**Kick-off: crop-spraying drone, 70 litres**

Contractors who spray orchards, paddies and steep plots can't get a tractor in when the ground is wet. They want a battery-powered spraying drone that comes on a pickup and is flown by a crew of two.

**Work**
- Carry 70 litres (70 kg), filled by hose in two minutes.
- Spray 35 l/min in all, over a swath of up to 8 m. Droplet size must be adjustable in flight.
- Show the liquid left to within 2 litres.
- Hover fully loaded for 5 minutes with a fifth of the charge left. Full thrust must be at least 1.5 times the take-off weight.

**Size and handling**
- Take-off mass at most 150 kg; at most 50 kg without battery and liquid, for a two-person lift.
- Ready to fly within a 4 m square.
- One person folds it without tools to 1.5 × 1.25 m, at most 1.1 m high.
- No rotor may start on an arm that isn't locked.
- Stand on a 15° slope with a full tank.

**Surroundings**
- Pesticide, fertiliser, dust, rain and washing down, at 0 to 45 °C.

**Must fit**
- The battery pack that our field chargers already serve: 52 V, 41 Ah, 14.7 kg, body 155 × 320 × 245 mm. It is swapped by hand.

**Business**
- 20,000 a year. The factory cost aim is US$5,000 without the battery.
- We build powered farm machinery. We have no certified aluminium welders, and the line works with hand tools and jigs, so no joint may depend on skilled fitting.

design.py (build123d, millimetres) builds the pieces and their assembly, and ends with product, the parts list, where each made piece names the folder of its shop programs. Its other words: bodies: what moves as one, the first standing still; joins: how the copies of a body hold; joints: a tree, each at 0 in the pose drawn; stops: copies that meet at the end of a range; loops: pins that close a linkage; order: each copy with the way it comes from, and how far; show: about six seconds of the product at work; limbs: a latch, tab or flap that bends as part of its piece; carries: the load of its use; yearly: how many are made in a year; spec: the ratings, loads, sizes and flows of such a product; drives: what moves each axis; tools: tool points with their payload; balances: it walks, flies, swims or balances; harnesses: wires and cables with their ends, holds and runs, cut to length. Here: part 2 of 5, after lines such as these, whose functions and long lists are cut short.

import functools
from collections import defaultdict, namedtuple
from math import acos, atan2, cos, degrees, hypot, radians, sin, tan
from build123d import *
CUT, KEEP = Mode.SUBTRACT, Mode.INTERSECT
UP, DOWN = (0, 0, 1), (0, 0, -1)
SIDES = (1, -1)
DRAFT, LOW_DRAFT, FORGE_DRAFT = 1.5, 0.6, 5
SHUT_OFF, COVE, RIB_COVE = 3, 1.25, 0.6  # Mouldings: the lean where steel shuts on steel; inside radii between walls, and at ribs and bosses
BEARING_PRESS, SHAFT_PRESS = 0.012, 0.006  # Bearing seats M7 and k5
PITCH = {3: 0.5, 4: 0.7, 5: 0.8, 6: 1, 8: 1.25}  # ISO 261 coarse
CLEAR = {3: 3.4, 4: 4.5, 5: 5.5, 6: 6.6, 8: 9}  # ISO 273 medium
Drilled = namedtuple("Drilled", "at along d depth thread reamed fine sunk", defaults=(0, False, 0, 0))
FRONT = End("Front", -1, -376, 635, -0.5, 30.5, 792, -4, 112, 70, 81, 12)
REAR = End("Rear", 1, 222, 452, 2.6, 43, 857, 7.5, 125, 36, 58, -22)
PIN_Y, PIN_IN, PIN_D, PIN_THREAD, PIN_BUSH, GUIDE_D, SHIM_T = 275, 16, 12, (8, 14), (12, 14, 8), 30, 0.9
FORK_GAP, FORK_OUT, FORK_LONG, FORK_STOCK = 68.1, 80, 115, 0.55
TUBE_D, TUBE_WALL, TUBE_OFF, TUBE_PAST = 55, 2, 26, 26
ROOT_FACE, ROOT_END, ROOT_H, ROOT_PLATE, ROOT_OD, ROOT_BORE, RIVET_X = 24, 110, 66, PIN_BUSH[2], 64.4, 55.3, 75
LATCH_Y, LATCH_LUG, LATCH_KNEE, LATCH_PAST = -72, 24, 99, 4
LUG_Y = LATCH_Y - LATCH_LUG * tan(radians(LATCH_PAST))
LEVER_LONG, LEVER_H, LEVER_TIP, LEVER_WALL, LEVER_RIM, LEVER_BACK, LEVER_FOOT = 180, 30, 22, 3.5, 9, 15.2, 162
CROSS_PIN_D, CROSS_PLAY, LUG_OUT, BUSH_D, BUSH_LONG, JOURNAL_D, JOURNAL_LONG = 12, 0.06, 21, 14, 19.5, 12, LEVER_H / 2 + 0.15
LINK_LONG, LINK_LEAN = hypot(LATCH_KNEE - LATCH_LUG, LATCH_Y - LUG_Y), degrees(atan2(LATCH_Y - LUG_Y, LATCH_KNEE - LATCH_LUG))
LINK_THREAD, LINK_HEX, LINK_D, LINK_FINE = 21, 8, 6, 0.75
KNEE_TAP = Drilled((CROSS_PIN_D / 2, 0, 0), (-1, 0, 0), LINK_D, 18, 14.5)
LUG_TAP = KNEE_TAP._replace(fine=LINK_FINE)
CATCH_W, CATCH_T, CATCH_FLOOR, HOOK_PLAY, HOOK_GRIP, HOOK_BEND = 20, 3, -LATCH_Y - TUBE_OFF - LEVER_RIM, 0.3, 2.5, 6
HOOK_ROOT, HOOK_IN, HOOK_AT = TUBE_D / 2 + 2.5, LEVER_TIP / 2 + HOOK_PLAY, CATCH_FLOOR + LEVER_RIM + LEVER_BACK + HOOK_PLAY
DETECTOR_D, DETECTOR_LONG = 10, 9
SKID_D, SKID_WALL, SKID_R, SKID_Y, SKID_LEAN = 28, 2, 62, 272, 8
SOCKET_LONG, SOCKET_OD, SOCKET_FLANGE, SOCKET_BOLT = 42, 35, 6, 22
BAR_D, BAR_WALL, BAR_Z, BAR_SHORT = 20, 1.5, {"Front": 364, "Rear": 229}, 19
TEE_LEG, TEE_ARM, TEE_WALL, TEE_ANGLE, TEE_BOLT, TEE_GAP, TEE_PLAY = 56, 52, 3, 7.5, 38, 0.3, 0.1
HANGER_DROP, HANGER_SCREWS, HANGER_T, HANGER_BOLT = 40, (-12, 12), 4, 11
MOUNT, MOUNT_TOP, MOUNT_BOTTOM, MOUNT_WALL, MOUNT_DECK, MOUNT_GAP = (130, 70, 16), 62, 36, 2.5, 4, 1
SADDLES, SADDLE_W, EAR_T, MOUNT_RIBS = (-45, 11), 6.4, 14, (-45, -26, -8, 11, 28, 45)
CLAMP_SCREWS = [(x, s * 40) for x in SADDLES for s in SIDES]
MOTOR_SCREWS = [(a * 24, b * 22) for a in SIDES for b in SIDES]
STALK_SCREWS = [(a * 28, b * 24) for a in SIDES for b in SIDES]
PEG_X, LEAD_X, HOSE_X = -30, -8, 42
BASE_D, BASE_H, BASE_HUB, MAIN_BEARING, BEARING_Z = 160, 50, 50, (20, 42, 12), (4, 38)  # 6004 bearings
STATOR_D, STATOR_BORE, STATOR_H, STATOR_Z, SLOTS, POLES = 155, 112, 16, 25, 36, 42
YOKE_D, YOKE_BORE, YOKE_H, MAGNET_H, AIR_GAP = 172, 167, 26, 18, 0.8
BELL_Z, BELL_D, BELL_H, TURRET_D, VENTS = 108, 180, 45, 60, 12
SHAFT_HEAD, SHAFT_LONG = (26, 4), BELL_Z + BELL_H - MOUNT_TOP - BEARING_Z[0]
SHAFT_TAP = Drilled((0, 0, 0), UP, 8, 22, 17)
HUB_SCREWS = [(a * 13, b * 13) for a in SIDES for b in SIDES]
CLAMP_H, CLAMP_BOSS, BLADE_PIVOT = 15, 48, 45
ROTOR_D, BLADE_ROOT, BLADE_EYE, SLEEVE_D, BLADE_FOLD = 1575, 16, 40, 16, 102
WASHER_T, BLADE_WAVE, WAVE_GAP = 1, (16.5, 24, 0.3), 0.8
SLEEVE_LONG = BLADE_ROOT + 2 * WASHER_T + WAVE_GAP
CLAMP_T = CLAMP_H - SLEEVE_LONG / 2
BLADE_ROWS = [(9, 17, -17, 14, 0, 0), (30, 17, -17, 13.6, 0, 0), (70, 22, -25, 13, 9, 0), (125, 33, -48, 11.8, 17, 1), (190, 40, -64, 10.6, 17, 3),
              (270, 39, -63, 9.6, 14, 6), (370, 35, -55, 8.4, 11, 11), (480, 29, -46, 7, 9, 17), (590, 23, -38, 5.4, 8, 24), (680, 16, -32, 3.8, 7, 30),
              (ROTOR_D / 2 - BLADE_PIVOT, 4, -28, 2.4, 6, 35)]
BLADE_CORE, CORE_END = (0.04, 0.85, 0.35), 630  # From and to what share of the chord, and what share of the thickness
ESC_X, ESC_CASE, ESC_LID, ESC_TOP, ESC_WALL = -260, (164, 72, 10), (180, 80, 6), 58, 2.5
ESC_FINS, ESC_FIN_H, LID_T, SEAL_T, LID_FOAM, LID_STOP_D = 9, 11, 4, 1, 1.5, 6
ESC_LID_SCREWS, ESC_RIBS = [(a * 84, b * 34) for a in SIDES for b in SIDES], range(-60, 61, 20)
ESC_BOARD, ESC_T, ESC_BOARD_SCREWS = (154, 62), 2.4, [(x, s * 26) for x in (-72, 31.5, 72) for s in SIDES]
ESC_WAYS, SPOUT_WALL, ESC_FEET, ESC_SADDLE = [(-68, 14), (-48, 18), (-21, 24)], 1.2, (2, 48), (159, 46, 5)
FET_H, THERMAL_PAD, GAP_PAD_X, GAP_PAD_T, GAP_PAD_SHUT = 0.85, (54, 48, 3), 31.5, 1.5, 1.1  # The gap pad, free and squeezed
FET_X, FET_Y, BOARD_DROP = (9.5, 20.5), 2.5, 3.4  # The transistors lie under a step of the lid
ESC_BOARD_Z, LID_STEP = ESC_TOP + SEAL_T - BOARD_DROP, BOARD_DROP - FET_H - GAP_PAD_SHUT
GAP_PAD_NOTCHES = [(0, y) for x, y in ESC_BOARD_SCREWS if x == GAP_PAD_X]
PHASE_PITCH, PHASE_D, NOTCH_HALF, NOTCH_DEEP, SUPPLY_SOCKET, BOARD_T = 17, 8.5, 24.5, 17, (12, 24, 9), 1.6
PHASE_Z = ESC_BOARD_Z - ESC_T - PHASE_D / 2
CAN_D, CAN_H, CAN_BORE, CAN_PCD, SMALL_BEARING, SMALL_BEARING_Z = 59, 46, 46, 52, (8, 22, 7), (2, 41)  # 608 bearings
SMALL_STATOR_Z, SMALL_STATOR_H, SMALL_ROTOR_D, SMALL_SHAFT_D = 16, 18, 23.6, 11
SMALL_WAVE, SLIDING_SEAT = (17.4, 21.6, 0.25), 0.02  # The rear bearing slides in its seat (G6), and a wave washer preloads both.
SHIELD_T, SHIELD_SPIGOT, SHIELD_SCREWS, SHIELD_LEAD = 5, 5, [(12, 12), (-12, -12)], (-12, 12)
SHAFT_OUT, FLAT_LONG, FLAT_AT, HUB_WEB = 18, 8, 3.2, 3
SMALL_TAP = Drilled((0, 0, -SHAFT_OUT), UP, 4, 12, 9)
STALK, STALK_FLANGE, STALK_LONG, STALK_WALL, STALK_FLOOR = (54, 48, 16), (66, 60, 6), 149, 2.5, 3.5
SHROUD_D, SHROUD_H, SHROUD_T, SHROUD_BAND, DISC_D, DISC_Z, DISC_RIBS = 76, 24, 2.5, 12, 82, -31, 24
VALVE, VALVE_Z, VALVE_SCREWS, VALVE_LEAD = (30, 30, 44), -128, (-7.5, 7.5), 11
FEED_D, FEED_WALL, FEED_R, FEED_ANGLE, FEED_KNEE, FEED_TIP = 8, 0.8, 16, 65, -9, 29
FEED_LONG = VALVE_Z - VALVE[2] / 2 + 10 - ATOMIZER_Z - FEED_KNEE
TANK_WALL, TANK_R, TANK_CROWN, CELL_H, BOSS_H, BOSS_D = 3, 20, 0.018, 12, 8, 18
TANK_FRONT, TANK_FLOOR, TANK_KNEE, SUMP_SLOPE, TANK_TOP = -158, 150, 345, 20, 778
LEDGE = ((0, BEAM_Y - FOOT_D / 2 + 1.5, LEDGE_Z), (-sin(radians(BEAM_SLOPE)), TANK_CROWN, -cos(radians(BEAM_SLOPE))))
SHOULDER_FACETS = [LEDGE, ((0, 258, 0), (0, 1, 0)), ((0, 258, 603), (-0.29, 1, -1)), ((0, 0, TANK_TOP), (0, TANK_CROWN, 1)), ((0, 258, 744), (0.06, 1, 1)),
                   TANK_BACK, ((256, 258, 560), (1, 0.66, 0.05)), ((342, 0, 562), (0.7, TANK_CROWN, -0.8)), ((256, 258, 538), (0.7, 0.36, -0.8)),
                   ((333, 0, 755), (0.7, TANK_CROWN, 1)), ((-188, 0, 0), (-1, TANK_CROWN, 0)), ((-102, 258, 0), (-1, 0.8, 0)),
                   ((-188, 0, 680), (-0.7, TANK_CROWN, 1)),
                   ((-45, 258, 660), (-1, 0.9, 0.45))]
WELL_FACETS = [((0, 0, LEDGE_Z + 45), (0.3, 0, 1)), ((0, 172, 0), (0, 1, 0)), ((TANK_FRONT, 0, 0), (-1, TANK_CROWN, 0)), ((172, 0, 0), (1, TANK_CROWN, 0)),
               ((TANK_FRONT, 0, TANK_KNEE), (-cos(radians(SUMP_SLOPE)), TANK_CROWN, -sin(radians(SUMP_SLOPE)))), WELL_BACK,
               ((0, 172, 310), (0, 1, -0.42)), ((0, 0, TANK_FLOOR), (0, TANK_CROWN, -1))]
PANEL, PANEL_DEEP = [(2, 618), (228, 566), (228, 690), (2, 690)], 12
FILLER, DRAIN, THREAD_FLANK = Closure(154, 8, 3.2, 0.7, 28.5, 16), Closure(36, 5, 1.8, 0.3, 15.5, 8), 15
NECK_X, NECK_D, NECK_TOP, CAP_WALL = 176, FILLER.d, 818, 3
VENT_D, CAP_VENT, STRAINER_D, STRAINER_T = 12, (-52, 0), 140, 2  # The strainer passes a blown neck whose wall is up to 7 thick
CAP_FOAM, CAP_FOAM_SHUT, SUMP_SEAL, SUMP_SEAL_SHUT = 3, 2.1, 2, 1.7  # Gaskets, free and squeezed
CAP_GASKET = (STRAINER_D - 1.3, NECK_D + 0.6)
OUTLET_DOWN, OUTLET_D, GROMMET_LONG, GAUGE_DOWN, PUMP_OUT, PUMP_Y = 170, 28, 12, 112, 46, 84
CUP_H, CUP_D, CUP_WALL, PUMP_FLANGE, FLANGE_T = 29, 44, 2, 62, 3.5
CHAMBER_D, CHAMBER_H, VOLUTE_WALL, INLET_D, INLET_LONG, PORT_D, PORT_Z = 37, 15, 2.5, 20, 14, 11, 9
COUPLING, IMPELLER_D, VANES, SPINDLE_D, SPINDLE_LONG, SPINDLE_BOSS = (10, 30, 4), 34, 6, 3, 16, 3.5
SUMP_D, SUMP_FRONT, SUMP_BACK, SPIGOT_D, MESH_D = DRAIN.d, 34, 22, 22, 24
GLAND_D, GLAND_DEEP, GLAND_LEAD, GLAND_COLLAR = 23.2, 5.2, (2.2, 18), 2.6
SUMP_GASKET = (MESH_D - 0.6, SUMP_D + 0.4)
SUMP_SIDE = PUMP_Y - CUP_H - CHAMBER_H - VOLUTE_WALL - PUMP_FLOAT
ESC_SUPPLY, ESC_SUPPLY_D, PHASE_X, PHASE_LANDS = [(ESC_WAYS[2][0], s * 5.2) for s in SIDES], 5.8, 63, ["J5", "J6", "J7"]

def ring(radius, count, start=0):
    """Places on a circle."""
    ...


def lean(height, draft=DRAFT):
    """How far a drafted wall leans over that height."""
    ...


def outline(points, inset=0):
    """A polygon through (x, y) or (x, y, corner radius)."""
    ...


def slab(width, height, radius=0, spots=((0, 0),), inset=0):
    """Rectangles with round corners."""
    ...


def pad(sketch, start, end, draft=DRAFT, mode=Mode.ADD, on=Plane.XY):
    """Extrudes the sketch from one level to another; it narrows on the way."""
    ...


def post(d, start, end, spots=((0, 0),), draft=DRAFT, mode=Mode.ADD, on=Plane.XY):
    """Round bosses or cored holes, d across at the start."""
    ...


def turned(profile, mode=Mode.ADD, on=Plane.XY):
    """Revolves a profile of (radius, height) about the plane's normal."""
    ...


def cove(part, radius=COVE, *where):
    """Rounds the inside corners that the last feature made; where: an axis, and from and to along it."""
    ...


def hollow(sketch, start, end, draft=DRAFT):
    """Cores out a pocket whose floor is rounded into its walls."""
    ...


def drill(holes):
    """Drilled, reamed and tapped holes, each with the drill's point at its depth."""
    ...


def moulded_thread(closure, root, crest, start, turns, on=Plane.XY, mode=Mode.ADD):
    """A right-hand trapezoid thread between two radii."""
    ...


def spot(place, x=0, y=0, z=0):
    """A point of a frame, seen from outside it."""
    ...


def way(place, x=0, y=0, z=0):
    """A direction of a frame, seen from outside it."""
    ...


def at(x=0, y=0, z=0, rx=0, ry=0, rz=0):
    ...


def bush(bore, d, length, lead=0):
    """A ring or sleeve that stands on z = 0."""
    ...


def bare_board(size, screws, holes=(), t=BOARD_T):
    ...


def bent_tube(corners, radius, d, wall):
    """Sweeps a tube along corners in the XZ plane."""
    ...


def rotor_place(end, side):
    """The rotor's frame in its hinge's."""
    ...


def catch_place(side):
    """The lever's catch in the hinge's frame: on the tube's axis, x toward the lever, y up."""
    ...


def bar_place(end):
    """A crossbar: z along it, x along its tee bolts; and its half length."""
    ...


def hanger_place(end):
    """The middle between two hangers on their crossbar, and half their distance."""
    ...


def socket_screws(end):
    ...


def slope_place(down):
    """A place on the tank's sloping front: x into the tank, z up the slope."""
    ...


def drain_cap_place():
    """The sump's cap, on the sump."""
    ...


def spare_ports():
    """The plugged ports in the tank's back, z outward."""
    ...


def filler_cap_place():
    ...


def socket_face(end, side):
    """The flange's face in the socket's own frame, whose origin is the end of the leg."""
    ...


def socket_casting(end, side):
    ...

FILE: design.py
def socket_holes(end, side):
    face = socket_face(end, side)
    holes = [Drilled((0, 0, -SOCKET_LONG), UP, SKID_D + 0.5, SOCKET_LONG + 0.3 * SKID_D), Drilled((19, 0, -SOCKET_BOLT), (-1, 0, 0), CLEAR[5], 41)]
    return holes + [Drilled(spot(face.location, x, y), face.z_dir, CLEAR[4], SOCKET_FLANGE + 2) for x, y in socket_screws(end)]


def leg_socket(end, side):
    with BuildPart() as part:
        add(socket_casting(end, side))
        for hole in socket_holes(end, side):
            drill([hole])
    return part.part


def make_front_right_socket():
    return leg_socket(FRONT, 1)


def make_front_left_socket():
    return leg_socket(FRONT, -1)


def make_rear_right_socket():
    return leg_socket(REAR, 1)


def make_rear_left_socket():
    return leg_socket(REAR, -1)


def tee_bores():
    """The tee's seats for leg and crossbar: plane, diameter, start and end."""
    leg = Plane((0, 0, 0), x_dir=DOWN, z_dir=(sin(radians(TEE_ANGLE)), cos(radians(TEE_ANGLE)), 0))
    return [(leg, SKID_D, -TEE_LEG / 2, TEE_LEG / 2), (Plane((0, 0, 0), x_dir=DOWN, z_dir=(1, 0, 0)), BAR_D, BAR_SHORT - 2.6, TEE_ARM)]


@functools.cache
def tee_shell(hand):
    """One of the two shells that tie a crossbar to a leg, with a bolt through each tube."""
    with BuildPart() as part:
        for (plane, d, start, end), back in zip(tee_bores(), (0, 10)):
            turned([(0, start - back), (d / 2 + TEE_WALL, start - back + 1), (d / 2 + TEE_WALL, end - 1), (0, end)], on=plane)
        pad(outline([(12, -27), (TEE_ARM - 3, -12), (TEE_ARM - 3, 12), (18, 23)]), 0, 2)
        for plane, d, start, end in tee_bores():
            turned([(0, start - 0.1), (d / 2 + TEE_PLAY, start + 0.1), (d / 2 + TEE_PLAY, end), (0, end)], CUT, plane)
        post(CLEAR[4], 5, 20, [(0, 0), (TEE_BOLT, 0)], -LOW_DRAFT, CUT)
        split(bisect_by=Plane.XY.offset(TEE_GAP))
        if hand < 0:
            mirror(about=Plane.XY, mode=Mode.REPLACE)
    return part.part


def make_right_tee_shell():
    return tee_shell(1)


def make_left_tee_shell():
    return tee_shell(-1)


def bar_holes(end):
    half, (swing, gap) = bar_place(end)[1], hanger_place(end)
    places = [at(z=s * (half + BAR_SHORT - TEE_BOLT)) for s in SIDES] + [swing * at(z=s * (gap + HANGER_BOLT)) for s in SIDES]
    return [Drilled(spot(p, BAR_D / 2), way(p, -1), CLEAR[4], BAR_D + 3) for p in places]


def crossbar(end):
    with BuildPart() as part:
        with BuildSketch():
            Circle(BAR_D / 2)
            Circle(BAR_D / 2 - BAR_WALL, mode=CUT)
        extrude(amount=bar_place(end)[1], both=True)
        drill(bar_holes(end))
    return part.part


def make_front_crossbar():
    return crossbar(FRONT)


def make_rear_crossbar():
    return crossbar(REAR)


@functools.cache
def hanger_moulding():
    with BuildPart() as part:
        pad(outline([(-12, 0), (-22, -HANGER_DROP - 8, 6), (22, -HANGER_DROP - 8, 6), (12, 0)]), 0, HANGER_T)
        post(BAR_D + 8, 0, 18, draft=LOW_DRAFT)
        post(BAR_D + 0.6, 0, 18, draft=LOW_DRAFT, mode=CUT)
        post(CLEAR[4], 0, HANGER_T, [(x, -HANGER_DROP) for x in HANGER_SCREWS], 0, CUT)
    return part.part


def hanger_holes():
    return [Drilled((14, 0, HANGER_BOLT), (-1, 0, 0), CLEAR[4], 31)]


def make_sensor_hanger():
    with BuildPart() as part:
        add(hanger_moulding())
        drill(hanger_holes())
    return part.part


# ---------------------------------------------------------------- arm hinge and latch


@functools.cache
def root_casting():
    axis, high, back = [(-TUBE_OFF, 0)], ROOT_H / 2 + 0.8, BUSH_D / 2 - 2
    with BuildPart() as part:
        # Two plates carry the pin; a round seat in the back of each meets a stop bush.
        pad(slab(110, ROOT_PLATE + 1, spots=[(-33, s * (high - ROOT_PLATE / 2 - 0.5)) for s in SIDES]), ROOT_FACE, -15, LOW_DRAFT, on=Plane.YZ)
        plan = [(ROOT_FACE, 14), (-13, 13, 12.5), (-13, -10, 12), (back, -32, 10), (back, LATCH_Y - 8, 1.5), (ROOT_FACE, LATCH_Y - 10)]
        pad(outline(plan), -40, 40, 0, KEEP)
        post(BUSH_D + 0.6, -40, 40, [(-0.25, LATCH_Y)], 0, CUT)
        pad(slab(72, ROOT_H - 1, spots=[(-22.6, 0)]), ROOT_FACE, ROOT_FACE - 5, on=Plane.YZ)
        pad(slab(4.5, ROOT_H - 4, spots=[(10.8, 0)]), ROOT_FACE, 13.5, on=Plane.YZ)
        post(ROOT_OD, ROOT_FACE, ROOT_END, axis, LOW_DRAFT, on=Plane.YZ)
        with BuildPart():  # Gussets
            pad(slab(40, 4, spots=[(-4, z) for z in (-20, 0, 20)]), ROOT_FACE, 80, LOW_DRAFT, on=Plane.YZ)
            pad(outline([(ROOT_FACE, 13), (76, -4), (76, -10), (ROOT_FACE, -10)]), -40, 40, 0, KEEP)
        with BuildPart():  # Lugs of the latch link
            for reach in (-11, 11):
                pad(slab(40, 6.5, spots=[(-70, s * (LUG_OUT - 6.5) / 2) for s in SIDES]), ROOT_FACE, ROOT_FACE + reach, on=Plane.YZ)
            tip = LUG_Y - 10
            pad(outline([(LATCH_LUG - 10, -54), (LATCH_LUG - 9, tip, 8.5), (LATCH_LUG + 9, tip, 8.5), (LATCH_LUG + 10, -54), (LATCH_LUG, -53)]), -20,
                20, 0, KEEP)
        post(ROOT_BORE - 0.8, ROOT_END, ROOT_FACE + 0.4, axis, LOW_DRAFT, CUT, Plane.YZ)
        post(TUBE_D - 6, ROOT_FACE - 6, ROOT_FACE + 1, axis, 3, CUT, Plane.YZ)
    return part.part


def root_holes():
    return [Drilled((0, 0, ROOT_H / 2), DOWN, PIN_BUSH[1], ROOT_H + 6, reamed=True), Drilled((LATCH_LUG, LUG_Y, 11), DOWN, CROSS_PIN_D, 27, reamed=True),
            *[Drilled((RIVET_X, -TUBE_OFF, s * 32), (0, 0, -s), 4.1, 8) for s in SIDES]]


def root_bore():
    return [(ROOT_BORE / 2 + 0.8, ROOT_END), (ROOT_BORE / 2, ROOT_END - 0.8), (ROOT_BORE / 2, ROOT_FACE)]


def make_arm_root():
    with BuildPart() as part:
        add(root_casting())
        pad(slab(60, 120, spots=[(ROOT_FACE - 29, -30)]), ROOT_H / 2, 40, 0, CUT)
        pad(slab(60, 120, spots=[(ROOT_FACE - 29, -30)]), -ROOT_H / 2, -40, 0, CUT)
        turned([(0, ROOT_END), *root_bore(), (0, ROOT_FACE)], CUT, Plane((0, -TUBE_OFF, 0), x_dir=(0, 1, 0), z_dir=(1, 0, 0)))
        drill(root_access())
        drill(root_holes())
    return part.part


def root_access():
    """Notches in both plates, through which the cross pin goes in."""
    return [Drilled((LATCH_LUG, LUG_Y, s * ROOT_H / 2), (0, 0, -s), CROSS_PIN_D + 1, 14) for s in SIDES]


def hinge_pin_profile(rolled):
    """Solid through both cheeks; the thread for its nut is rolled on a thinner end."""
    (d, long), r = PIN_THREAD, PIN_D / 2 - 0.02
    blank, tip, run_out = round(d - 0.65 * PITCH[d], 1) / 2, -FORK_OUT - long, -FORK_OUT - PITCH[d]
    end = [(d / 2, tip), (d / 2, run_out), (blank, run_out)] if rolled else [(blank, tip)]
    return [*end, (blank, -FORK_OUT), (r - 0.6, -FORK_OUT), (r, 0.6 - FORK_OUT), (r, 0), (9.5, 0), (9.5, 3.2), (8.7, 4)]


def make_hinge_pin():
    profile = hinge_pin_profile(True)
    with BuildPart() as part:
        turned([(0, profile[0][1]), *profile, (0, profile[-1][1])])
    return part.part


def make_hinge_shim():
    return bush(PIN_D + 0.3, 26, SHIM_T)


def make_cable_guide():
    """A roller, captive on the hinge pin; cables and hose wrap round it when the arm is folded."""
    r, bore, half = GUIDE_D / 2, PIN_D / 2 + 0.1, ROOT_H / 2 - ROOT_PLATE - 0.4
    with BuildPart() as part:
        turned([(bore, 0), (r, 0), (r - 0.3, half), (r - 1.8, half), (r - 2.1, 1, 1), (bore + 2.2, 1, 1), (bore + 1.9, half), (bore + 0.3, half),
                (bore, 1.4)])
        mirror(about=Plane.XY)
    return part.part


def make_stop_bush():
    """Two of these meet inside the lever, which turns on their journals; the bolt clamps through them."""
    with BuildPart() as part:
        add(bush(8.2, BUSH_D, BUSH_LONG))
        post(JOURNAL_D - 0.08, BUSH_LONG, BUSH_LONG + JOURNAL_LONG, draft=0)
        chamfer([part.faces().sort_by(Axis.Z)[k].outer_wire().edge() for k in (0, -1)], 0.4)
        post(8.2, 0, BUSH_LONG + JOURNAL_LONG, draft=0, mode=CUT)
    return part.part


@functools.cache
def lever_casting():
    """A channel about its pivot, open toward the arm (+y)."""
    def plan(start, end, half, tip, radius):
        edge = [(start, half, radius / 3), (LATCH_KNEE + 14, half, 20), (LEVER_FOOT - 18, tip, 20), (end, tip, radius)]
        return outline([(x, -y, r) for x, y, r in edge] + edge[::-1])

    with BuildPart() as part:
        pad(plan(-10, LEVER_LONG, LEVER_H / 2, LEVER_TIP / 2, 6), -LEVER_RIM, LEVER_BACK, LOW_DRAFT, on=Plane.XZ)
        chamfer(part.faces().sort_by(Axis.Y)[0].edges(), 0.8)
        pad(plan(-7.6, LEVER_LONG - 3, LEVER_H / 2 - LEVER_WALL, LEVER_TIP / 2 - 3, 3.6), -LEVER_RIM, LEVER_BACK - 3, 1, CUT, Plane.XZ)
        post(7, LEVER_BACK - 2, 0.5 - LEVER_RIM, [(LEVER_FOOT, 0)], LOW_DRAFT, on=Plane.XZ)  # The detector sees this peg only when the lever is home.
    return part.part


def lever_holes():
    return [Drilled((0, 0, LEVER_H / 2), DOWN, JOURNAL_D, LEVER_H + 6, reamed=True), Drilled((LATCH_KNEE, 0, LEVER_H / 2), DOWN, CROSS_PIN_D,
            LEVER_H + 6, reamed=True)]


def make_latch_lever():
    with BuildPart() as part:
        add(lever_casting())
        drill(lever_holes())
    return part.part


@functools.cache
def catch_moulding():
    """A collar on the tube. The lever lies on its floor, and a springy hook snaps over the lever's back; a thumb lifts it."""
    t, inner, hook, barb = CATCH_T, HOOK_IN, HOOK_AT, LEVER_TIP / 2 - HOOK_GRIP
    with BuildPart() as part:
        post(TUBE_D + 2 * t + 0.4, 0, CATCH_W / 2, draft=LOW_DRAFT)
        floor = [(24, -inner - t), (CATCH_FLOOR + 10, -inner - t), (CATCH_FLOOR + 10, -inner - 1.5), (CATCH_FLOOR + 6, -inner), (CATCH_FLOOR, -inner),
                 (CATCH_FLOOR, barb - 0.5), (27, barb - 0.5), (27, barb - t), (CATCH_FLOOR - t, barb - t), (CATCH_FLOOR - t, -inner), (24, -inner)]
        leg = [(24, inner), (hook, inner), (hook, barb), (hook + 1.5, barb), (hook + 9, inner + 0.5), (hook + 13, inner + 3), (hook + 12, inner + t + 2.5),
               (hook + 8, inner + t), (24, inner + t)]
        for shape in (floor, leg):
            pad(outline(shape), 0, CATCH_W / 2, LOW_DRAFT)
        post(TUBE_D + 0.3, 0, CATCH_W / 2, draft=-LOW_DRAFT, mode=CUT)
        mirror(about=Plane.XY)
    return part.part


def catch_holes():
    return [Drilled((CATCH_FLOOR, 0, 0), (-1, 0, 0), DETECTOR_D, 16)]


def make_lever_catch():
    with BuildPart() as part:
        add(catch_moulding())
        drill(catch_holes())
    return part.part


def make_latch_link():
    """A hexagon stud about its middle, M6 at the knee and M6 x 0.75 at the lug: one turn sets the latch by 0.25 mm."""
    half, r = (LINK_LONG + CROSS_PIN_D) / 2, LINK_D / 2
    with BuildPart() as part:
        with BuildSketch():
            RegularPolygon(LINK_HEX / 2, 6, major_radius=False)
        extrude(amount=half - LINK_THREAD, both=True)
        turned([(0, -half), (r - 0.7, -half), (r, 0.7 - half), (r, half - 0.7), (r - 0.7, half), (0, half)])
    return part.part


def cross_pin(length, hole):
    with BuildPart() as part:
        Cylinder((CROSS_PIN_D - CROSS_PLAY) / 2, length)
        chamfer(part.edges().filter_by(GeomType.CIRCLE), 0.5)
        drill([hole])
    return part.part


def make_lever_cross_pin():
    return cross_pin(LEVER_H, KNEE_TAP)


def make_root_cross_pin():
    return cross_pin(LUG_OUT, LUG_TAP)


def tube_holes(end, side):
    root = rotor_place(end, side).inverse()
    holes = [Drilled(spot(root, RIVET_X, -TUBE_OFF, s * TUBE_D / 2), way(root, z=-s), 4.1, 5) for s in SIDES]
    holes.append(Drilled(spot(root * catch_place(side), TUBE_D / 2), way(root * catch_place(side), -1), DETECTOR_D, 8))
    holes += [Drilled((ESC_X + x, 0, TUBE_D / 2), DOWN, d, 6 + d / 2) for x, d in ESC_WAYS + [(x, 3.3) for x in ESC_FEET]]
    return holes + [Drilled((x, 0, -TUBE_D / 2), UP, d, 6 + d / 2) for x, d in ((PEG_X, 6.2), (LEAD_X, 16))]


def arm_tube(end, side):
    with BuildPart() as part:
        with BuildSketch(Plane.YZ.offset(ROOT_FACE - end.reach)):
            Circle(TUBE_D / 2)
            Circle(TUBE_D / 2 - TUBE_WALL, mode=CUT)
        extrude(amount=end.reach - ROOT_FACE + TUBE_PAST)
        drill(tube_holes(end, side))
    return part.part


def make_front_right_arm():
    return arm_tube(FRONT, -1)


def make_front_left_arm():
    return arm_tube(FRONT, 1)


def make_rear_left_arm():
    return arm_tube(REAR, -1)


def make_rear_right_arm():
    return arm_tube(REAR, 1)


# ---------------------------------------------------------------- motor mount and rotor


def mount_half(height):
    """A ribbed half of the motor mount, with saddles for the tube; height is negative for the lower one."""
    up = 1 if height > 0 else -1
    rim, deck = up * MOUNT_GAP, height - up * MOUNT_DECK
    with BuildPart() as part:
        pad(slab(*MOUNT), rim, height)
        fillet(part.faces().sort_by(Axis.Z)[-1 if up > 0 else 0].edges(), 3)
        pad(slab(4.4, 12, spots=[(x, s * 35) for x in MOUNT_RIBS for s in SIDES if up > 0 or x not in SADDLES]), rim, deck, 1)
        pad(slab(12, 15, 5, [(x, y * 0.96) for x, y in CLAMP_SCREWS]), rim, rim + up * EAR_T)
        pad(slab(*MOUNT, inset=MOUNT_WALL), rim, deck, mode=CUT)
        with BuildPart():
            pad(slab(SADDLE_W, MOUNT[1] - 3.5, spots=[(x, 0) for x in SADDLES]), deck + up, rim, LOW_DRAFT)
        post(TUBE_D, -MOUNT[0], TUBE_PAST, draft=0, mode=CUT, on=Plane.YZ)
    return part.part


@functools.cache
def mount_top_casting():
    with BuildPart() as part:
        add(mount_half(MOUNT_TOP))
        post(16, MOUNT_TOP - MOUNT_DECK, MOUNT_TOP, draft=3, mode=CUT)
        post(4, MOUNT_GAP, EAR_T - 1, CLAMP_SCREWS, mode=CUT)
        post(CLEAR[6], MOUNT_TOP - MOUNT_DECK, MOUNT_TOP, MOTOR_SCREWS, 0, CUT)
    return part.part


def mount_top_holes():
    return [Drilled((x, y, MOUNT_GAP), UP, 5, 16, 11) for x, y in CLAMP_SCREWS]


def make_motor_mount():
    with BuildPart() as part:
        add(mount_top_casting())
        drill(mount_top_holes())
    return part.part


@functools.cache
def mount_cap_casting():
    floor = MOUNT_DECK - MOUNT_BOTTOM
    with BuildPart() as part:
        add(mount_half(-MOUNT_BOTTOM))
        post(9, floor, floor + 4, STALK_SCREWS)
        post(6.2, floor, floor + 7, [(PEG_X, 0)])  # This peg clocks the mount on the tube.
        post(18, floor, -MOUNT_BOTTOM, [(LEAD_X, 0), (HOSE_X, 0)], 3, CUT)
        post(CLEAR[5], 0, -MOUNT_GAP - EAR_T, CLAMP_SCREWS, -1, CUT)
    return part.part


def mount_cap_holes():
    return [Drilled((x, y, -MOUNT_BOTTOM), UP, 4, 13, 10) for x, y in STALK_SCREWS]


def make_mount_cap():
    with BuildPart() as part:
        add(mount_cap_casting())
        drill(mount_cap_holes())
    return part.part


def base_dish():
    """The underside of the motor base."""
    return [(0, 0), (58, 0), (BASE_D / 2, 15)]


@functools.cache
def base_casting():
    seat, rim, hub, top = STATOR_BORE / 2, BASE_D / 2, BASE_HUB / 2, STATOR_Z + STATOR_H
    bore, low, high = MAIN_BEARING[1] / 2 - 0.4, BEARING_Z[0] + MAIN_BEARING[2] - 0.4, BEARING_Z[1] + 0.4
    with BuildPart() as part:
        turned([*base_dish(), (rim - 0.2, 18), (rim - 2, 18), (seat + 2, 3.5, 0.5), (seat + 1.5, STATOR_Z + 0.4), (seat + 0.7, STATOR_Z + 0.4),
                (seat + 0.4, top),
                (seat - 2, top), (seat - 2.7, 3, 1), (hub + 0.5, 3, 1), (hub - 0.5, BASE_H), (0, BASE_H)])
        with PolarLocations(0, 4):
            pad(slab(seat - hub + 2, 3.6, spots=[((seat + hub) / 2 - 1, 0)]), 2, 34, 1)
        post(12, 2, 11, MOTOR_SCREWS)
        post(4.4, 0, 9, MOTOR_SCREWS, 2, CUT)
        turned([(0, 0), (bore, 0), (bore - 0.4, low), (18.8, low), (18.3, high), (bore - 0.3, high), (bore, BASE_H), (0, BASE_H)], CUT)
        with PolarLocations(0, 8):  # Vents; the phase leads leave by one of them.
            pad(slab(15, 40, 4, [(66.6, 0)]), 0, 19, 1, CUT)
    return part.part


def base_seats():
    """The turned profiles: stator seat, upper and lower bearing seat."""
    seat, top, bore = STATOR_BORE / 2 - 0.02, STATOR_Z + STATOR_H, (MAIN_BEARING[1] - BEARING_PRESS) / 2
    return ([(seat - 0.6, top), (seat, top - 0.6), (seat, STATOR_Z)], [(bore + 0.6, BASE_H), (bore, BASE_H - 0.6), (bore, BEARING_Z[1])],
            [(bore + 0.6, 0), (bore, 0.6), (bore, BEARING_Z[0] + MAIN_BEARING[2])])


def base_holes():
    return [Drilled((x, y, 0), UP, 6, 17, 13.5) for x, y in MOTOR_SCREWS]


def make_motor_base():
    stator, *bearings = base_seats()
    with BuildPart() as part:
        add(base_casting())
        turned([*stator, (60, stator[-1][1]), (60, stator[0][1])], CUT)
        for seat in bearings:
            turned([(0, seat[0][1]), *seat, (0, seat[-1][1])], CUT)
        drill(base_holes())
    return part.part


def bell_crown():
    """The outside of the bell, from the rim to the axis."""
    return [(BELL_D / 2, 0), (BELL_D / 2 - 0.3, 4), (BELL_D / 2 - 8, 7), (TURRET_D / 2 + 1, 23), (TURRET_D / 2, BELL_H), (0, BELL_H)]


@functools.cache
def bell_casting():
    spigot, turret = YOKE_BORE / 2, TURRET_D / 2
    foot = MOUNT_TOP + BASE_H - BELL_Z - 0.5
    with BuildPart() as part:
        turned([*bell_crown(), (0, foot), (13, foot), (13.7, BELL_H - 5, 1), (turret - 2.4, BELL_H - 5, 1), (turret - 1.4, 21), (spigot - 3, 4.8),
                (spigot - 2.7, -3.5),
                (spigot + 0.4, -3.5), (spigot + 0.5, 0)])
        post(10, BELL_H - 4, BELL_H - 10, HUB_SCREWS)
        post(19.2, BELL_H, foot, draft=1, mode=CUT)
        with PolarLocations(0, VENTS):
            pad(outline([(46, -6, 3), (74, -12, 3), (74, 12, 3), (46, 6, 3)]), 0, 24, mode=CUT)
    return part.part


def bell_holes():
    return [Drilled((x, y, BELL_H), DOWN, 5, 15, 12) for x, y in HUB_SCREWS]


def make_motor_bell():
    spigot, foot = YOKE_BORE / 2 - 0.02, MOUNT_TOP + BASE_H - BELL_Z
    with BuildPart() as part:
        add(bell_casting())
        turned([(spigot - 0.5, -3.5), (spigot, -3), (spigot, 0), (spigot + 2, 0), (spigot + 2, -3.5)], CUT)
        post(30, foot, 0, draft=0, mode=CUT)
        post(MAIN_BEARING[0], 0, BELL_H, draft=0, mode=CUT)
        drill(bell_holes())
    return part.part


def make_yoke_ring():
    return bush(YOKE_BORE, YOKE_D, YOKE_H, 0.4)


def motor_shaft_profile():
    r, (head, high), hub = MAIN_BEARING[0] / 2, SHAFT_HEAD, BASE_H - BEARING_Z[0] + 2
    return [(r - 0.8, 0), (r + SHAFT_PRESS / 2, 0.8), (r + SHAFT_PRESS / 2, hub), (r + 0.02, hub + 1), (r + 0.02, SHAFT_LONG),
            (head / 2 - 0.03, SHAFT_LONG), (head / 2 - 0.03, SHAFT_LONG + high - 0.8), (head / 2 - 0.83, SHAFT_LONG + high)]


def make_motor_shaft():
    with BuildPart() as part:
        turned([(0, 0), *motor_shaft_profile(), (0, SHAFT_LONG + SHAFT_HEAD[1])])
        drill([SHAFT_TAP])
    return part.part


@functools.cache
def clamp_forging():
    with BuildPart() as part:
        tip = BLADE_PIVOT + 19
        pad(outline([(tip, -16, 14), (tip, 16, 14), (0, 32, 60), (-tip, 16, 14), (-tip, -16, 14), (0, -32, 60)]), -1, CLAMP_T + 1, FORGE_DRAFT)
        post(CLAMP_BOSS + 3.5, CLAMP_T, CLAMP_H + 1, draft=FORGE_DRAFT)
    return part.part


def make_blade_clamp():
    """One of two like halves, which meet at their bosses."""
    with BuildPart() as part:
        add(clamp_forging())
        turned([(0, 0), (80, 0), (80, CLAMP_T), (CLAMP_BOSS / 2, CLAMP_T), (CLAMP_BOSS / 2, CLAMP_H), (0, CLAMP_H)], KEEP)
        post(SHAFT_HEAD[0], 0, CLAMP_H, draft=0, mode=CUT)
        post(CLEAR[5], 0, CLAMP_H, HUB_SCREWS, 0, CUT)
        post(8.2, 0, CLAMP_H, [(s * BLADE_PIVOT, 0) for s in SIDES], 0, CUT)
    return part.part


def camber_line(row, hand, k):
    """A point in the middle of a blade section, that share of the chord behind its leading edge."""
    x, lead, trail, _, pitch, rise = row
    y = lead + (trail - lead) * k
    return Vector(x, hand * y, rise + y * tan(radians(pitch)) + 0.1 * (lead - trail) * k * (1 - k))


def blade_section(row, hand, part_of):
    """A cambered section with a narrow land at each edge."""
    thick, (start, end, share) = row[3], part_of
    shape = [(0, 0), (0.05, 0.5), (0.15, 0.85), (0.32, 1), (0.55, 0.83), (0.8, 0.43), (1, 0)]
    top, under = ([camber_line(row, hand, start + (end - start) * k) + Vector(0, 0, up * (0.5 + (share * thick / 2 - 0.5) * full)) for k, full in shape]
                  for up in SIDES)
    edges = [Edge.make_spline(side, parameters=[k ** 0.7 for k, _ in shape]) for side in (top, under)]
    return Face(Wire([edges[0], Edge.make_line(top[-1], under[-1]), edges[1], Edge.make_line(under[0], top[0])]))


@functools.cache
def blade_body(hand, core=False):
    """The whole blade, or its core. It is solid, and about a tenth of its chord thick, so that it doesn't twist under load."""
    part_of, eye = (BLADE_CORE, BLADE_EYE - 6) if core else ((0, 1, 1), BLADE_EYE)
    with BuildPart() as part:
        loft([blade_section(row, hand, part_of) for row in BLADE_ROWS])
        if core:
            split(bisect_by=Plane.YZ.offset(CORE_END), keep=Keep.BOTTOM)
        with BuildPart():
            post(eye, 0, part_of[2] * BLADE_ROOT / 2, draft=LOW_DRAFT)
            post(SLEEVE_D + 0.2, 0, BLADE_ROOT / 2, draft=-LOW_DRAFT, mode=CUT)
            pad(slab(2, 20, spots=[(-eye / 2 - 0.6, 0)]), BLADE_ROOT / 2, 0, LOW_DRAFT, CUT)  # A flat for the gate
            mirror(about=Plane.XY)
    return part.part


def core_pips(mode):
    """They centre the core in the second mould."""
    for row in BLADE_ROWS[3:-2]:
        _, lead, trail, thick, *_ = row
        turned([(0, -thick), (1.8, -thick), (2, 0), (1.8, thick), (0, thick)], mode, Plane(camber_line(row, 1, lead / (lead - trail))))


@functools.cache
def blade_core(hand):
    # The thick blade is moulded in two shots of one nylon, so that it doesn't sink or void
    with BuildPart() as part:
        core_pips(Mode.ADD)
        add(blade_body(hand), mode=KEEP)
        add(blade_body(hand, True))
    return part.part


@functools.cache
def blade(hand):
    with BuildPart() as part:
        add(blade_body(hand))
        core_pips(CUT)
        add(blade_body(hand, True), mode=CUT)
    return part.part


def make_ccw_blade_core():
    return blade_core(1)


def make_cw_blade_core():
    return blade_core(-1)


def make_ccw_blade():
    return blade(1)


def make_cw_blade():
    return blade(-1)


def make_blade_sleeve():
    return bush(8.2, SLEEVE_D, SLEEVE_LONG, 0.4)


def make_blade_washer():
    return bush(SLEEVE_D + 0.3, 36, WASHER_T)


# ---------------------------------------------------------------- motor controller


def phase_notch():
    """The open notch for the phase leads in the case's end wall, seen from above."""
    return slab(14, 2 * NOTCH_HALF, spots=[(ESC_CASE[0] / 2 + 2, 0)])


def make_controller_case():
    floor, rim = TUBE_D / 2, ESC_TOP - 3
    with BuildPart() as part:
        pad(slab(*ESC_LID, inset=1), ESC_TOP, rim)
        pad(slab(*ESC_CASE), ESC_TOP, floor)
        cove(part)
        with BuildPart():
            pad(slab(2.4, ESC_LID[1] - 4, spots=[(x, 0) for x in ESC_RIBS]), rim, floor + 3, 1)
        cove(part, RIB_COVE)
        hollow(slab(*ESC_CASE, inset=ESC_WALL), ESC_TOP, floor + ESC_WALL)
        pad(phase_notch(), ESC_TOP, ESC_TOP - NOTCH_DEEP, SHUT_OFF, CUT)
        with BuildPart() as saddle:  # It is bonded to the tube.
            pad(slab(*ESC_SADDLE, inset=-1.5), floor, floor + 1, 0)
            pad(slab(*ESC_SADDLE), floor + 0.5, 17)
            cove(saddle)
            hollow(slab(*ESC_SADDLE, inset=2.4), 13, floor)
            post(TUBE_D + 0.1, -90, 90, draft=0, mode=CUT, on=Plane.YZ)
        for x, d in ESC_WAYS:
            post(d - 0.3, floor + 1, floor - 6.5, [(x, 0)], 1)
            post(d - 2 * SPOUT_WALL - 0.3, floor + ESC_WALL, floor - 6.5, [(x, 0)], 1, CUT)
        post(CLEAR[4], floor, floor + ESC_WALL, [(x, 0) for x in ESC_FEET], 0, CUT)
        post(CLEAR[3], rim, ESC_TOP, ESC_LID_SCREWS, 0, CUT)
    return part.part


def make_phase_grommet():
    """It is threaded on the phase leads, and drops into the case's open notch with them."""
    with BuildPart() as part:
        half = NOTCH_HALF + 0.15
        plan = [(half, ESC_TOP), (half - lean(NOTCH_DEEP, SHUT_OFF), ESC_TOP - NOTCH_DEEP - 0.15)]
        pad(outline([(s * y, z - PHASE_Z) for s in SIDES for y, z in plan[::s]]), 0, 4.5, LOW_DRAFT)
        post(PHASE_D - 0.1, 0, 4.5, [(k * PHASE_PITCH, 0) for k in (-1, 0, 1)], -DRAFT, CUT)
        mirror(about=Plane.XY)
    return part.part


def make_controller_gasket():
    """Closed-cell silicone foam; four stops on the lid set its squeeze."""
    with BuildPart() as part:
        extrude(slab(*ESC_LID, inset=1), amount=LID_FOAM)
        extrude(slab(*ESC_CASE, inset=ESC_WALL), amount=LID_FOAM, mode=CUT)
        post(LID_STOP_D + 0.2, 0, LID_FOAM, ESC_LID_SCREWS, 0, CUT)
    return part.part


def make_thermal_pad():
    """Soft ceramic-filled gap pad, 6 W/mK, squeezed between the lid and the metal backs of the rotor's transistors."""
    with BuildPart() as part:
        extrude(slab(*THERMAL_PAD), amount=GAP_PAD_T)
        post(8, 0, GAP_PAD_T, GAP_PAD_NOTCHES, 0, CUT)
    return part.part


@functools.cache
def lid_casting():
    with BuildPart() as part:
        pad(slab(*ESC_LID), 0, LID_T)
        with BuildPart():
            pad(slab(ESC_LID[0] - 12, 2.4, spots=[(0, 8 * (k - ESC_FINS // 2)) for k in range(ESC_FINS)]), LID_T, LID_T + ESC_FIN_H, 2)
            pad(outline([(-92, 0), (92, 0), (70, LID_T + ESC_FIN_H + 1), (-70, LID_T + ESC_FIN_H + 1)]), -50, 50, 0, KEEP, Plane.XZ)
        post(7, LID_T, LID_T + 6, ESC_LID_SCREWS + ESC_BOARD_SCREWS, 2)
        post(7, 0, -BOARD_DROP, ESC_BOARD_SCREWS, 5)
        pad(slab(*THERMAL_PAD, [(GAP_PAD_X, 0)], -0.5), 0, -LID_STEP, 5)
        post(LID_STOP_D, 0, -SEAL_T, ESC_LID_SCREWS, 5)
    return part.part


def lid_holes():
    rows = (ESC_LID_SCREWS, SEAL_T), (ESC_BOARD_SCREWS, BOARD_DROP)
    return [Drilled((x, y, -boss), UP, 3, 9.8, 7.8) for screws, boss in rows for x, y in screws]


def make_controller_lid():
    with BuildPart() as part:
        add(lid_casting())
        drill(lid_holes())
    return part.part


def make_controller_board():
    return bare_board(ESC_BOARD, ESC_BOARD_SCREWS, [(x, y, ESC_SUPPLY_D) for x, y in ESC_SUPPLY], ESC_T)


# ---------------------------------------------------------------- small motor and atomizer


@functools.cache
def can_casting():
    r, seat, floor = CAN_D / 2, SMALL_BEARING[1] / 2, SMALL_BEARING_Z[0] + SMALL_BEARING[2]
    with BuildPart() as part:
        turned([(8.4, 0), (r - lean(CAN_H, LOW_DRAFT), 0, 0.8), (r, CAN_H), (CAN_BORE / 2 - 0.4, CAN_H), (CAN_BORE / 2 - 1.6, 3.5, 1.5),
                (seat + 3.5, 3.5, 1.5), (seat + 3.3, floor + 0.4), (seat - 0.4, floor + 0.4),
                (seat - 0.6, SMALL_BEARING_Z[0] + 0.4), (8.5, SMALL_BEARING_Z[0] + 0.4)])
    return part.part

def can_bore():
    r, seat, floor = CAN_BORE / 2, (SMALL_BEARING[1] - BEARING_PRESS) / 2, SMALL_BEARING_Z[0] + SMALL_BEARING[2]
    return [(r + 0.4, CAN_H), (r, CAN_H - 0.4), (r, SMALL_STATOR_Z), (r - 1, SMALL_STATOR_Z), (r - 1, floor), (seat + 0.4, floor),
            (seat, floor - 0.4), (seat, SMALL_BEARING_Z[0])]


def can_holes():
    return [Drilled((x, y, 0), UP, 3, 11, 8.5) for x, y in ring(CAN_PCD / 2, 4, 45)] + [Drilled((x, y, CAN_H), DOWN, 3, 11, 8.5)
            for x, y in ring(CAN_PCD / 2, 2, 90)]


def make_motor_can():
    with BuildPart() as part:
        add(can_casting())
        turned([(0, CAN_H), *can_bore(), (0, SMALL_BEARING_Z[0])], CUT)
        drill(can_holes())
    return part.part


def shield_profiles():
    """The turned spigot and bearing seat; z = 0 lies on the can."""
    r, seat, deep = CAN_BORE / 2 - 0.02, (SMALL_BEARING[1] + SLIDING_SEAT) / 2, SMALL_BEARING[2] + WAVE_GAP - SHIELD_SPIGOT
    return [(r - 0.4, -SHIELD_SPIGOT), (r, 0.4 - SHIELD_SPIGOT), (r, 0)], [(seat + 0.4, -SHIELD_SPIGOT), (seat, 0.4 - SHIELD_SPIGOT), (seat, deep)]


@functools.cache
def shield_casting():
    r, seat = CAN_BORE / 2, SMALL_BEARING[1] / 2
    with BuildPart() as part:
        turned([(0, SHIELD_T), (CAN_D / 2 - 0.2, SHIELD_T, 0.5), (CAN_D / 2, 0), (r + 0.6, 0), (r + 0.4, -SHIELD_SPIGOT), (r - 2, -SHIELD_SPIGOT),
                (r - 2.4, -1.5),
                (seat + 2.9, -1.5), (seat + 2.5, -SHIELD_SPIGOT), (seat - 0.4, -SHIELD_SPIGOT), (seat - 0.7, 2.4), (8.5, 2.4), (8.4, 3.2), (0, 3.2)])
    return part.part


def shield_holes():
    holes = [Drilled((x, y, SHIELD_T), DOWN, CLEAR[3], 7) for x, y in ring(CAN_PCD / 2, 2, 90)]
    return holes + [Drilled((x, y, SHIELD_T), DOWN, 4, 11, 8) for x, y in SHIELD_SCREWS] + [Drilled((*SHIELD_LEAD, SHIELD_T), DOWN, 6, 10)]


def make_end_shield():
    spigot, seat = shield_profiles()
    with BuildPart() as part:
        add(shield_casting())
        turned([*spigot, (CAN_D / 2, 0), (CAN_D / 2, -SHIELD_SPIGOT)], CUT)
        turned([(0, -SHIELD_SPIGOT), *seat, (0, seat[-1][1])], CUT)
        drill(shield_holes())
    return part.part


def small_shaft_profile():
    r, body = (SMALL_BEARING[0] + SHAFT_PRESS) / 2, SMALL_SHAFT_D / 2 - 0.02
    low, high, top = SMALL_BEARING_Z[0] + SMALL_BEARING[2], SMALL_BEARING_Z[1], SMALL_BEARING_Z[1] + SMALL_BEARING[2]
    return [(r - 0.4, -SHAFT_OUT), (r, 0.4 - SHAFT_OUT), (r, low), (body, low), (body, high), (r, high), (r, top - 0.4), (r - 0.4, top)]


def make_small_shaft():
    profile = small_shaft_profile()
    with BuildPart() as part:
        turned([(0, -SHAFT_OUT), *profile, (0, profile[-1][1])])
        pad(slab(4, 10, spots=[(FLAT_AT + 2, 0)]), -SHAFT_OUT, FLAT_LONG - SHAFT_OUT, 0, CUT)
        drill([SMALL_TAP])
    return part.part


def shaft_socket():
    """Cuts the D-shaped seat for the small shaft, and the hole for its screw."""
    with BuildSketch() as seat:
        Circle(SMALL_BEARING[0] / 2 + 0.14)
        with Locations((FLAT_AT + 2.14, 0)):
            Rectangle(4, 10, mode=CUT)
    pad(seat.sketch, FLAT_LONG - SHAFT_OUT, -SHAFT_OUT, LOW_DRAFT, CUT)
    post(CLEAR[4], -SHAFT_OUT, -SHAFT_OUT - HUB_WEB, draft=0, mode=CUT)


@functools.cache
def stalk_moulding():
    with BuildPart() as part:
        pad(slab(*STALK_FLANGE), 0, -STALK_FLOOR)
        pad(slab(*STALK), 0, -STALK_LONG, 1)
        cove(part)
        hollow(slab(*STALK, inset=STALK_WALL), 0, STALK_FLOOR - STALK_LONG, 1)
        with BuildPart():  # Ribs for the valve's screws
            pad(slab(7, 5.7, spots=[(STALK[0] / 2 - 6.2, y) for y in VALVE_SCREWS]), STALK_FLOOR - STALK_LONG - 1, VALVE_Z + MOUNT_BOTTOM + 5, LOW_DRAFT,
                on=Plane(at(2.9, ry=1.6)))
        cove(part, 1)
        post(CLEAR[4], 0, -STALK_FLOOR, STALK_SCREWS, 0, CUT)
        post(CLEAR[4], -STALK_LONG, STALK_FLOOR - STALK_LONG, SHIELD_SCREWS, 0, CUT)
        post(8, -STALK_LONG, STALK_FLOOR - STALK_LONG, [SHIELD_LEAD], -DRAFT, CUT)
    return part.part


def stalk_holes():
    return [Drilled((STALK[0] / 2, y, VALVE_Z + MOUNT_BOTTOM), (-1, 0, 0), 1.8, 12) for y in VALVE_SCREWS]


def make_atomizer_stalk():
    with BuildPart() as part:
        add(stalk_moulding())
        drill(stalk_holes())
    return part.part


def make_atomizer_shroud():
    top, rim = CAN_D / 2 + 2, SHROUD_D / 2
    with BuildPart() as part:
        band = [(top - 2.2, 0, 1), (top - 2, SHROUD_BAND), (top - 0.2, SHROUD_BAND, 0.6), (top, 0)]
        turned([(5, 0), *band, (rim, -SHROUD_H), (rim - 2, -SHROUD_H), (top - 1.4, -SHROUD_T, COVE), (5.1, -SHROUD_T)])
        post(CLEAR[3], 0, -SHROUD_T, ring(CAN_PCD / 2, 2, 45), 0, CUT)
        pad(slab(20, FEED_D + 2.5, 2, [(top + 6, 0)]), -SHROUD_H, SHROUD_BAND + 1, 1, CUT)
    return part.part


def make_atomizer_disc():
    rim, top, web = DISC_D / 2, FLAT_LONG - SHAFT_OUT - 0.5, -SHAFT_OUT - HUB_WEB
    with BuildPart() as part:
        turned([(0, top), (6.6, top), (7.2, DISC_Z, 1.5), (rim - 0.1, DISC_Z), (rim, DISC_Z - 2.5), (4.6, DISC_Z - 2.5), (4.2, web), (0, web)])
        with PolarLocations(0, DISC_RIBS):  # Ribs from where the feed lands to the rim, and the teeth that split the film
            pad(slab(14, 1.4, spots=[(29, 0)]), DISC_Z, DISC_Z + 3.5, 2)
        post(1.8, DISC_Z, DISC_Z + 3, ring(rim - 2, 2 * DISC_RIBS, 90 / DISC_RIBS), 3)
        shaft_socket()
    return part.part


def feed_corners():
    return [(0, FEED_LONG), (0, 0), (-FEED_TIP * sin(radians(FEED_ANGLE)), -FEED_TIP * cos(radians(FEED_ANGLE)))]


def make_feed_tube():
    with BuildPart() as part:
        bent_tube(feed_corners(), FEED_R, FEED_D, FEED_WALL)
    return part.part


# ---------------------------------------------------------------- tank and pumps


def faceted(facets, inset):
    """The body behind those facets with all its edges rounded, inset from them."""
    with BuildPart() as part:
        with Locations((0, 350, 500)):
            Box(1200, 800, 1200)
        for point, facing in facets:
            split(bisect_by=Plane(point, z_dir=facing).offset(-TANK_R), keep=Keep.BOTTOM)
        offset(amount=TANK_R - inset, kind=Kind.ARC)
    return part.part


@functools.cache
def tank_body(inset=0, neck_top=NECK_TOP):
    """The tank as a solid: its outside, or the room inside it."""
    side = SHOULDER_FACETS[1][0][1]
    with BuildPart() as part:
        add(faceted(SHOULDER_FACETS, inset))
        add(faceted(WELL_FACETS, inset))
        split(bisect_by=Plane.XZ, keep=Keep.BOTTOM)
        ledge = Plane(LEDGE[0], z_dir=LEDGE[1]).offset(-inset)
        waist = [e for e in part.edges() if all(abs(ledge.to_local_coords(e @ t).Z) < 0.01
                for t in (0, 0.5, 1)) and 1 < (e @ 0.5).Y < 175 and -160 < (e @ 0.5).X < 182]
        fillet(waist, 4 + inset)
        with BuildPart(mode=CUT):  # Sunk panel in the flank
            flank = Plane.XZ.offset(PANEL_DEEP - side - 4)
            loft([flank * outline(PANEL, PANEL_DEEP), flank.offset(-PANEL_DEEP) * outline(PANEL)], ruled=True)
            offset(amount=4 + inset, kind=Kind.ARC)
        mirror(about=Plane.XZ)
        post(NECK_D - 2 * inset, TANK_TOP - 20, neck_top, [(NECK_X, 0)], 0)
        fillet([e for e in part.edges(Select.NEW) if abs(hypot((e @ 0.5).X - NECK_X, (e @ 0.5).Y) - NECK_D / 2 + inset) < 0.1 and e.length > 50],
               4 + inset)
        neck_thread(FILLER._replace(d=NECK_D - 2 * inset, depth=0.4) if inset else FILLER, Plane(filler_cap_place()))
    return part.part


@functools.cache
def tank_moulding():
    with BuildPart() as part:
        add(tank_body())
        add(tank_body(TANK_WALL, NECK_TOP + 1), mode=CUT)
    return part.part


def tank_holes():
    outlet = Drilled(slope_place(OUTLET_DOWN).position, way(slope_place(0), 1), OUTLET_D, 14)
    return [outlet] + [Drilled(port.position, way(port, z=-1), VENT_D, 9) for port in spare_ports()]


def make_tank():
    with BuildPart() as part:
        add(tank_moulding())
        drill(tank_holes())
    return part.part


def neck_thread(closure, roof):
    """The thread of a neck; roof is the plane on which its cap's roof lies when shut."""
    moulded_thread(closure, closure.d / 2 - 0.5, closure.d / 2 + closure.depth, 0.8 * closure.pitch + 0.05 - closure.height, 1.5, roof)


def cap_windows(closure):
    """The blades of the mould that reach through a cap's roof, outside its gasket, and form the upper flank of its thread."""
    inner, outer, high, count = closure.d / 2 + closure.play + 0.2, closure.d / 2 + closure.depth + closure.play + 0.3, closure.height + 5, closure.grips // 2
    tip = inner + lean(0.9 * closure.pitch, SHUT_OFF)
    with BuildPart() as part:
        turned([(tip, -closure.height), (outer, -closure.height), (outer + lean(high, LOW_DRAFT), 5), (tip - lean(high, SHUT_OFF), 5)])
        with PolarLocations(0, count):
            pad(slab(outer / 2, 2.4 * outer / count, spots=[(inner, 0)]), -closure.height, 5, SHUT_OFF + 1, CUT)
    return part.part


def screw_cap(closure):
    """A cap whose roof lies on z = 0, with a thread in its skirt and ribs to grip."""
    r, height = closure.d / 2 + closure.depth + closure.play, closure.height
    turn = (closure, r + 1, r - closure.depth, 0.4 * closure.pitch - height, 1)
    with BuildPart() as part:
        turned([(0, 0), (r - lean(height, 0.3), 0), (r + lean(height, 0.4), -height), (r + CAP_WALL + 0.4, -height),
                (r + CAP_WALL, CAP_WALL, 2), (0, CAP_WALL)])
        with PolarLocations(0, closure.grips):
            pad(slab(4, 3, spots=[(r + CAP_WALL + 0.8, 0)]), -height, 0, 1)
        with BuildPart():
            moulded_thread(*turn)
            add(cap_windows(closure), mode=KEEP)
        with BuildPart(mode=Mode.PRIVATE) as rooms:
            add(cap_windows(closure))
            moulded_thread(*turn, mode=CUT)
        add([room for room in rooms.solids() if room.bounding_box().max.Z > 0], mode=CUT)
    return part.part


def make_tank_cap():
    with BuildPart() as part:
        add(screw_cap(FILLER))
        turned([(0, CAP_WALL), (36, CAP_WALL), (33, 13, 3), (0, 13)])
        turned([(0, 0), (33.8, 0), (30.8, 13 - CAP_WALL), (0, 13 - CAP_WALL)], CUT)
        post(VENT_D, 0, CAP_WALL, [CAP_VENT], 0, CUT)
        r = STRAINER_D / 2 - 2
        turned([(r, 0), (r - 0.2, -2), (r - 1.4, -5), (r - 2.2, -5), (r - 2.4, 0)])  # This ring centres the strainer and its gaskets
    return part.part


def make_cap_gasket():
    """Closed-cell EPDM; one lies on each face of the strainer's flange."""
    return bush(*CAP_GASKET, CAP_FOAM)


def make_filler_strainer():
    """A slotted basket that hangs in the neck."""
    r = STRAINER_D / 2
    with BuildPart() as part:
        turned([(0, -60), (r - 6, -60, 4), (r, 0), (NECK_D / 2 - 0.5, 0), (NECK_D / 2 - 0.4, STRAINER_T), (r - 0.2, STRAINER_T),
                (r - 0.3, STRAINER_T + 1.2), (r - 1.7, STRAINER_T + 1.2), (r - 7.8, -58, 2), (0, -58)])
        with PolarLocations(0, 24):
            pad(slab(38, 2, spots=[(39, 0)]), -58, -60, 3, CUT)
    return part.part


def sump_cores():
    """The bores of the sump: plane and profile."""
    r, reach = SUMP_D / 2 - 3, PUMP_OUT + GROMMET_LONG + 2
    barrel = [(0, -reach), (SPIGOT_D / 2 - 3, -reach), (SPIGOT_D / 2 - 2.5, 3 - SUMP_BACK), (9.8, 3 - SUMP_BACK, RIB_COVE), (9.9, 6 - SUMP_BACK),
              (MESH_D / 2 - 0.55, 6 - SUMP_BACK), (MESH_D / 2 - 0.5, 3 - SUMP_BACK), (r - 0.6, 3 - SUMP_BACK, COVE), (r, SUMP_FRONT), (0, SUMP_FRONT)]
    seat, floor, gland, mouth = SUMP_SIDE - INLET_LONG - 0.5, SUMP_SIDE - GLAND_DEEP, GLAND_D / 2, GLAND_D / 2 + lean(*GLAND_LEAD)
    port = [(0, 5), (7.3, 5), (7.6, seat), (INLET_D / 2, seat, COVE), (INLET_D / 2 + 0.15, floor), (gland - 0.03, floor, RIB_COVE),
            (gland, SUMP_SIDE - GLAND_LEAD[0], 1), (mouth, SUMP_SIDE, 0.3), (mouth + 0.5, SUMP_SIDE), (mouth + 0.5, SUMP_SIDE + 1), (0, SUMP_SIDE + 1)]
    return [(Plane((0, 0, 0), x_dir=UP, z_dir=(-1, 0, 0)), barrel)] + [(Plane((0, 0, 0), x_dir=UP, z_dir=(0, s, 0)), port) for s in SIDES]


def make_sump():
    reach = PUMP_OUT + GROMMET_LONG + 2
    with BuildPart() as part:
        turned([(0, -SUMP_FRONT), (SUMP_D / 2, -SUMP_FRONT), (SUMP_D / 2, SUMP_BACK - 0.3, 2), (SPIGOT_D / 2, SUMP_BACK + 0.4, COVE),
                (SPIGOT_D / 2, reach - 1), (SPIGOT_D / 2 - 1, reach), (0, reach)], on=Plane.YZ.rotated((90, 0, 0)))
        post(INLET_D + 7, -SUMP_SIDE, SUMP_SIDE, draft=0, on=Plane.XZ)
        cove(part)
        neck_thread(DRAIN, Plane(drain_cap_place()))
        for plane, profile in sump_cores():
            turned(profile, CUT, plane)
    return part.part


def make_sump_cap():
    return screw_cap(DRAIN)


def make_sump_gasket():
    return bush(*SUMP_GASKET, SUMP_SEAL)


def make_pump_cup():
    """The shut wall between motor and liquid; z = 0 is its wet face, and it opens toward the motor."""
    r, flange, seat = CUP_D / 2, PUMP_FLANGE / 2, SPINDLE_D / 2 + 0.05
    with BuildPart() as part:
        turned([(0, 0), (seat, 0), (seat, -SPINDLE_BOSS), (3.6, -SPINDLE_BOSS), (3.8, 0), (flange, 0), (flange - 0.1, FLANGE_T), (r + 0.3, FLANGE_T),
                (r, CUP_H), (r - 2.4, CUP_H), (r - 2.8, CUP_WALL), (0, CUP_WALL)])
        post(CLEAR[3], 0, FLANGE_T, ring(CAN_PCD / 2, 4, 45), 0, CUT)
    return part.part


def volute_port():
    return Plane((0, 0, -PORT_Z), x_dir=UP, z_dir=(1, 0, 0)), [(0, 15), (PORT_D / 2 - 0.17, 15), (PORT_D / 2, PUMP_FLANGE / 2), (0, PUMP_FLANGE / 2)]
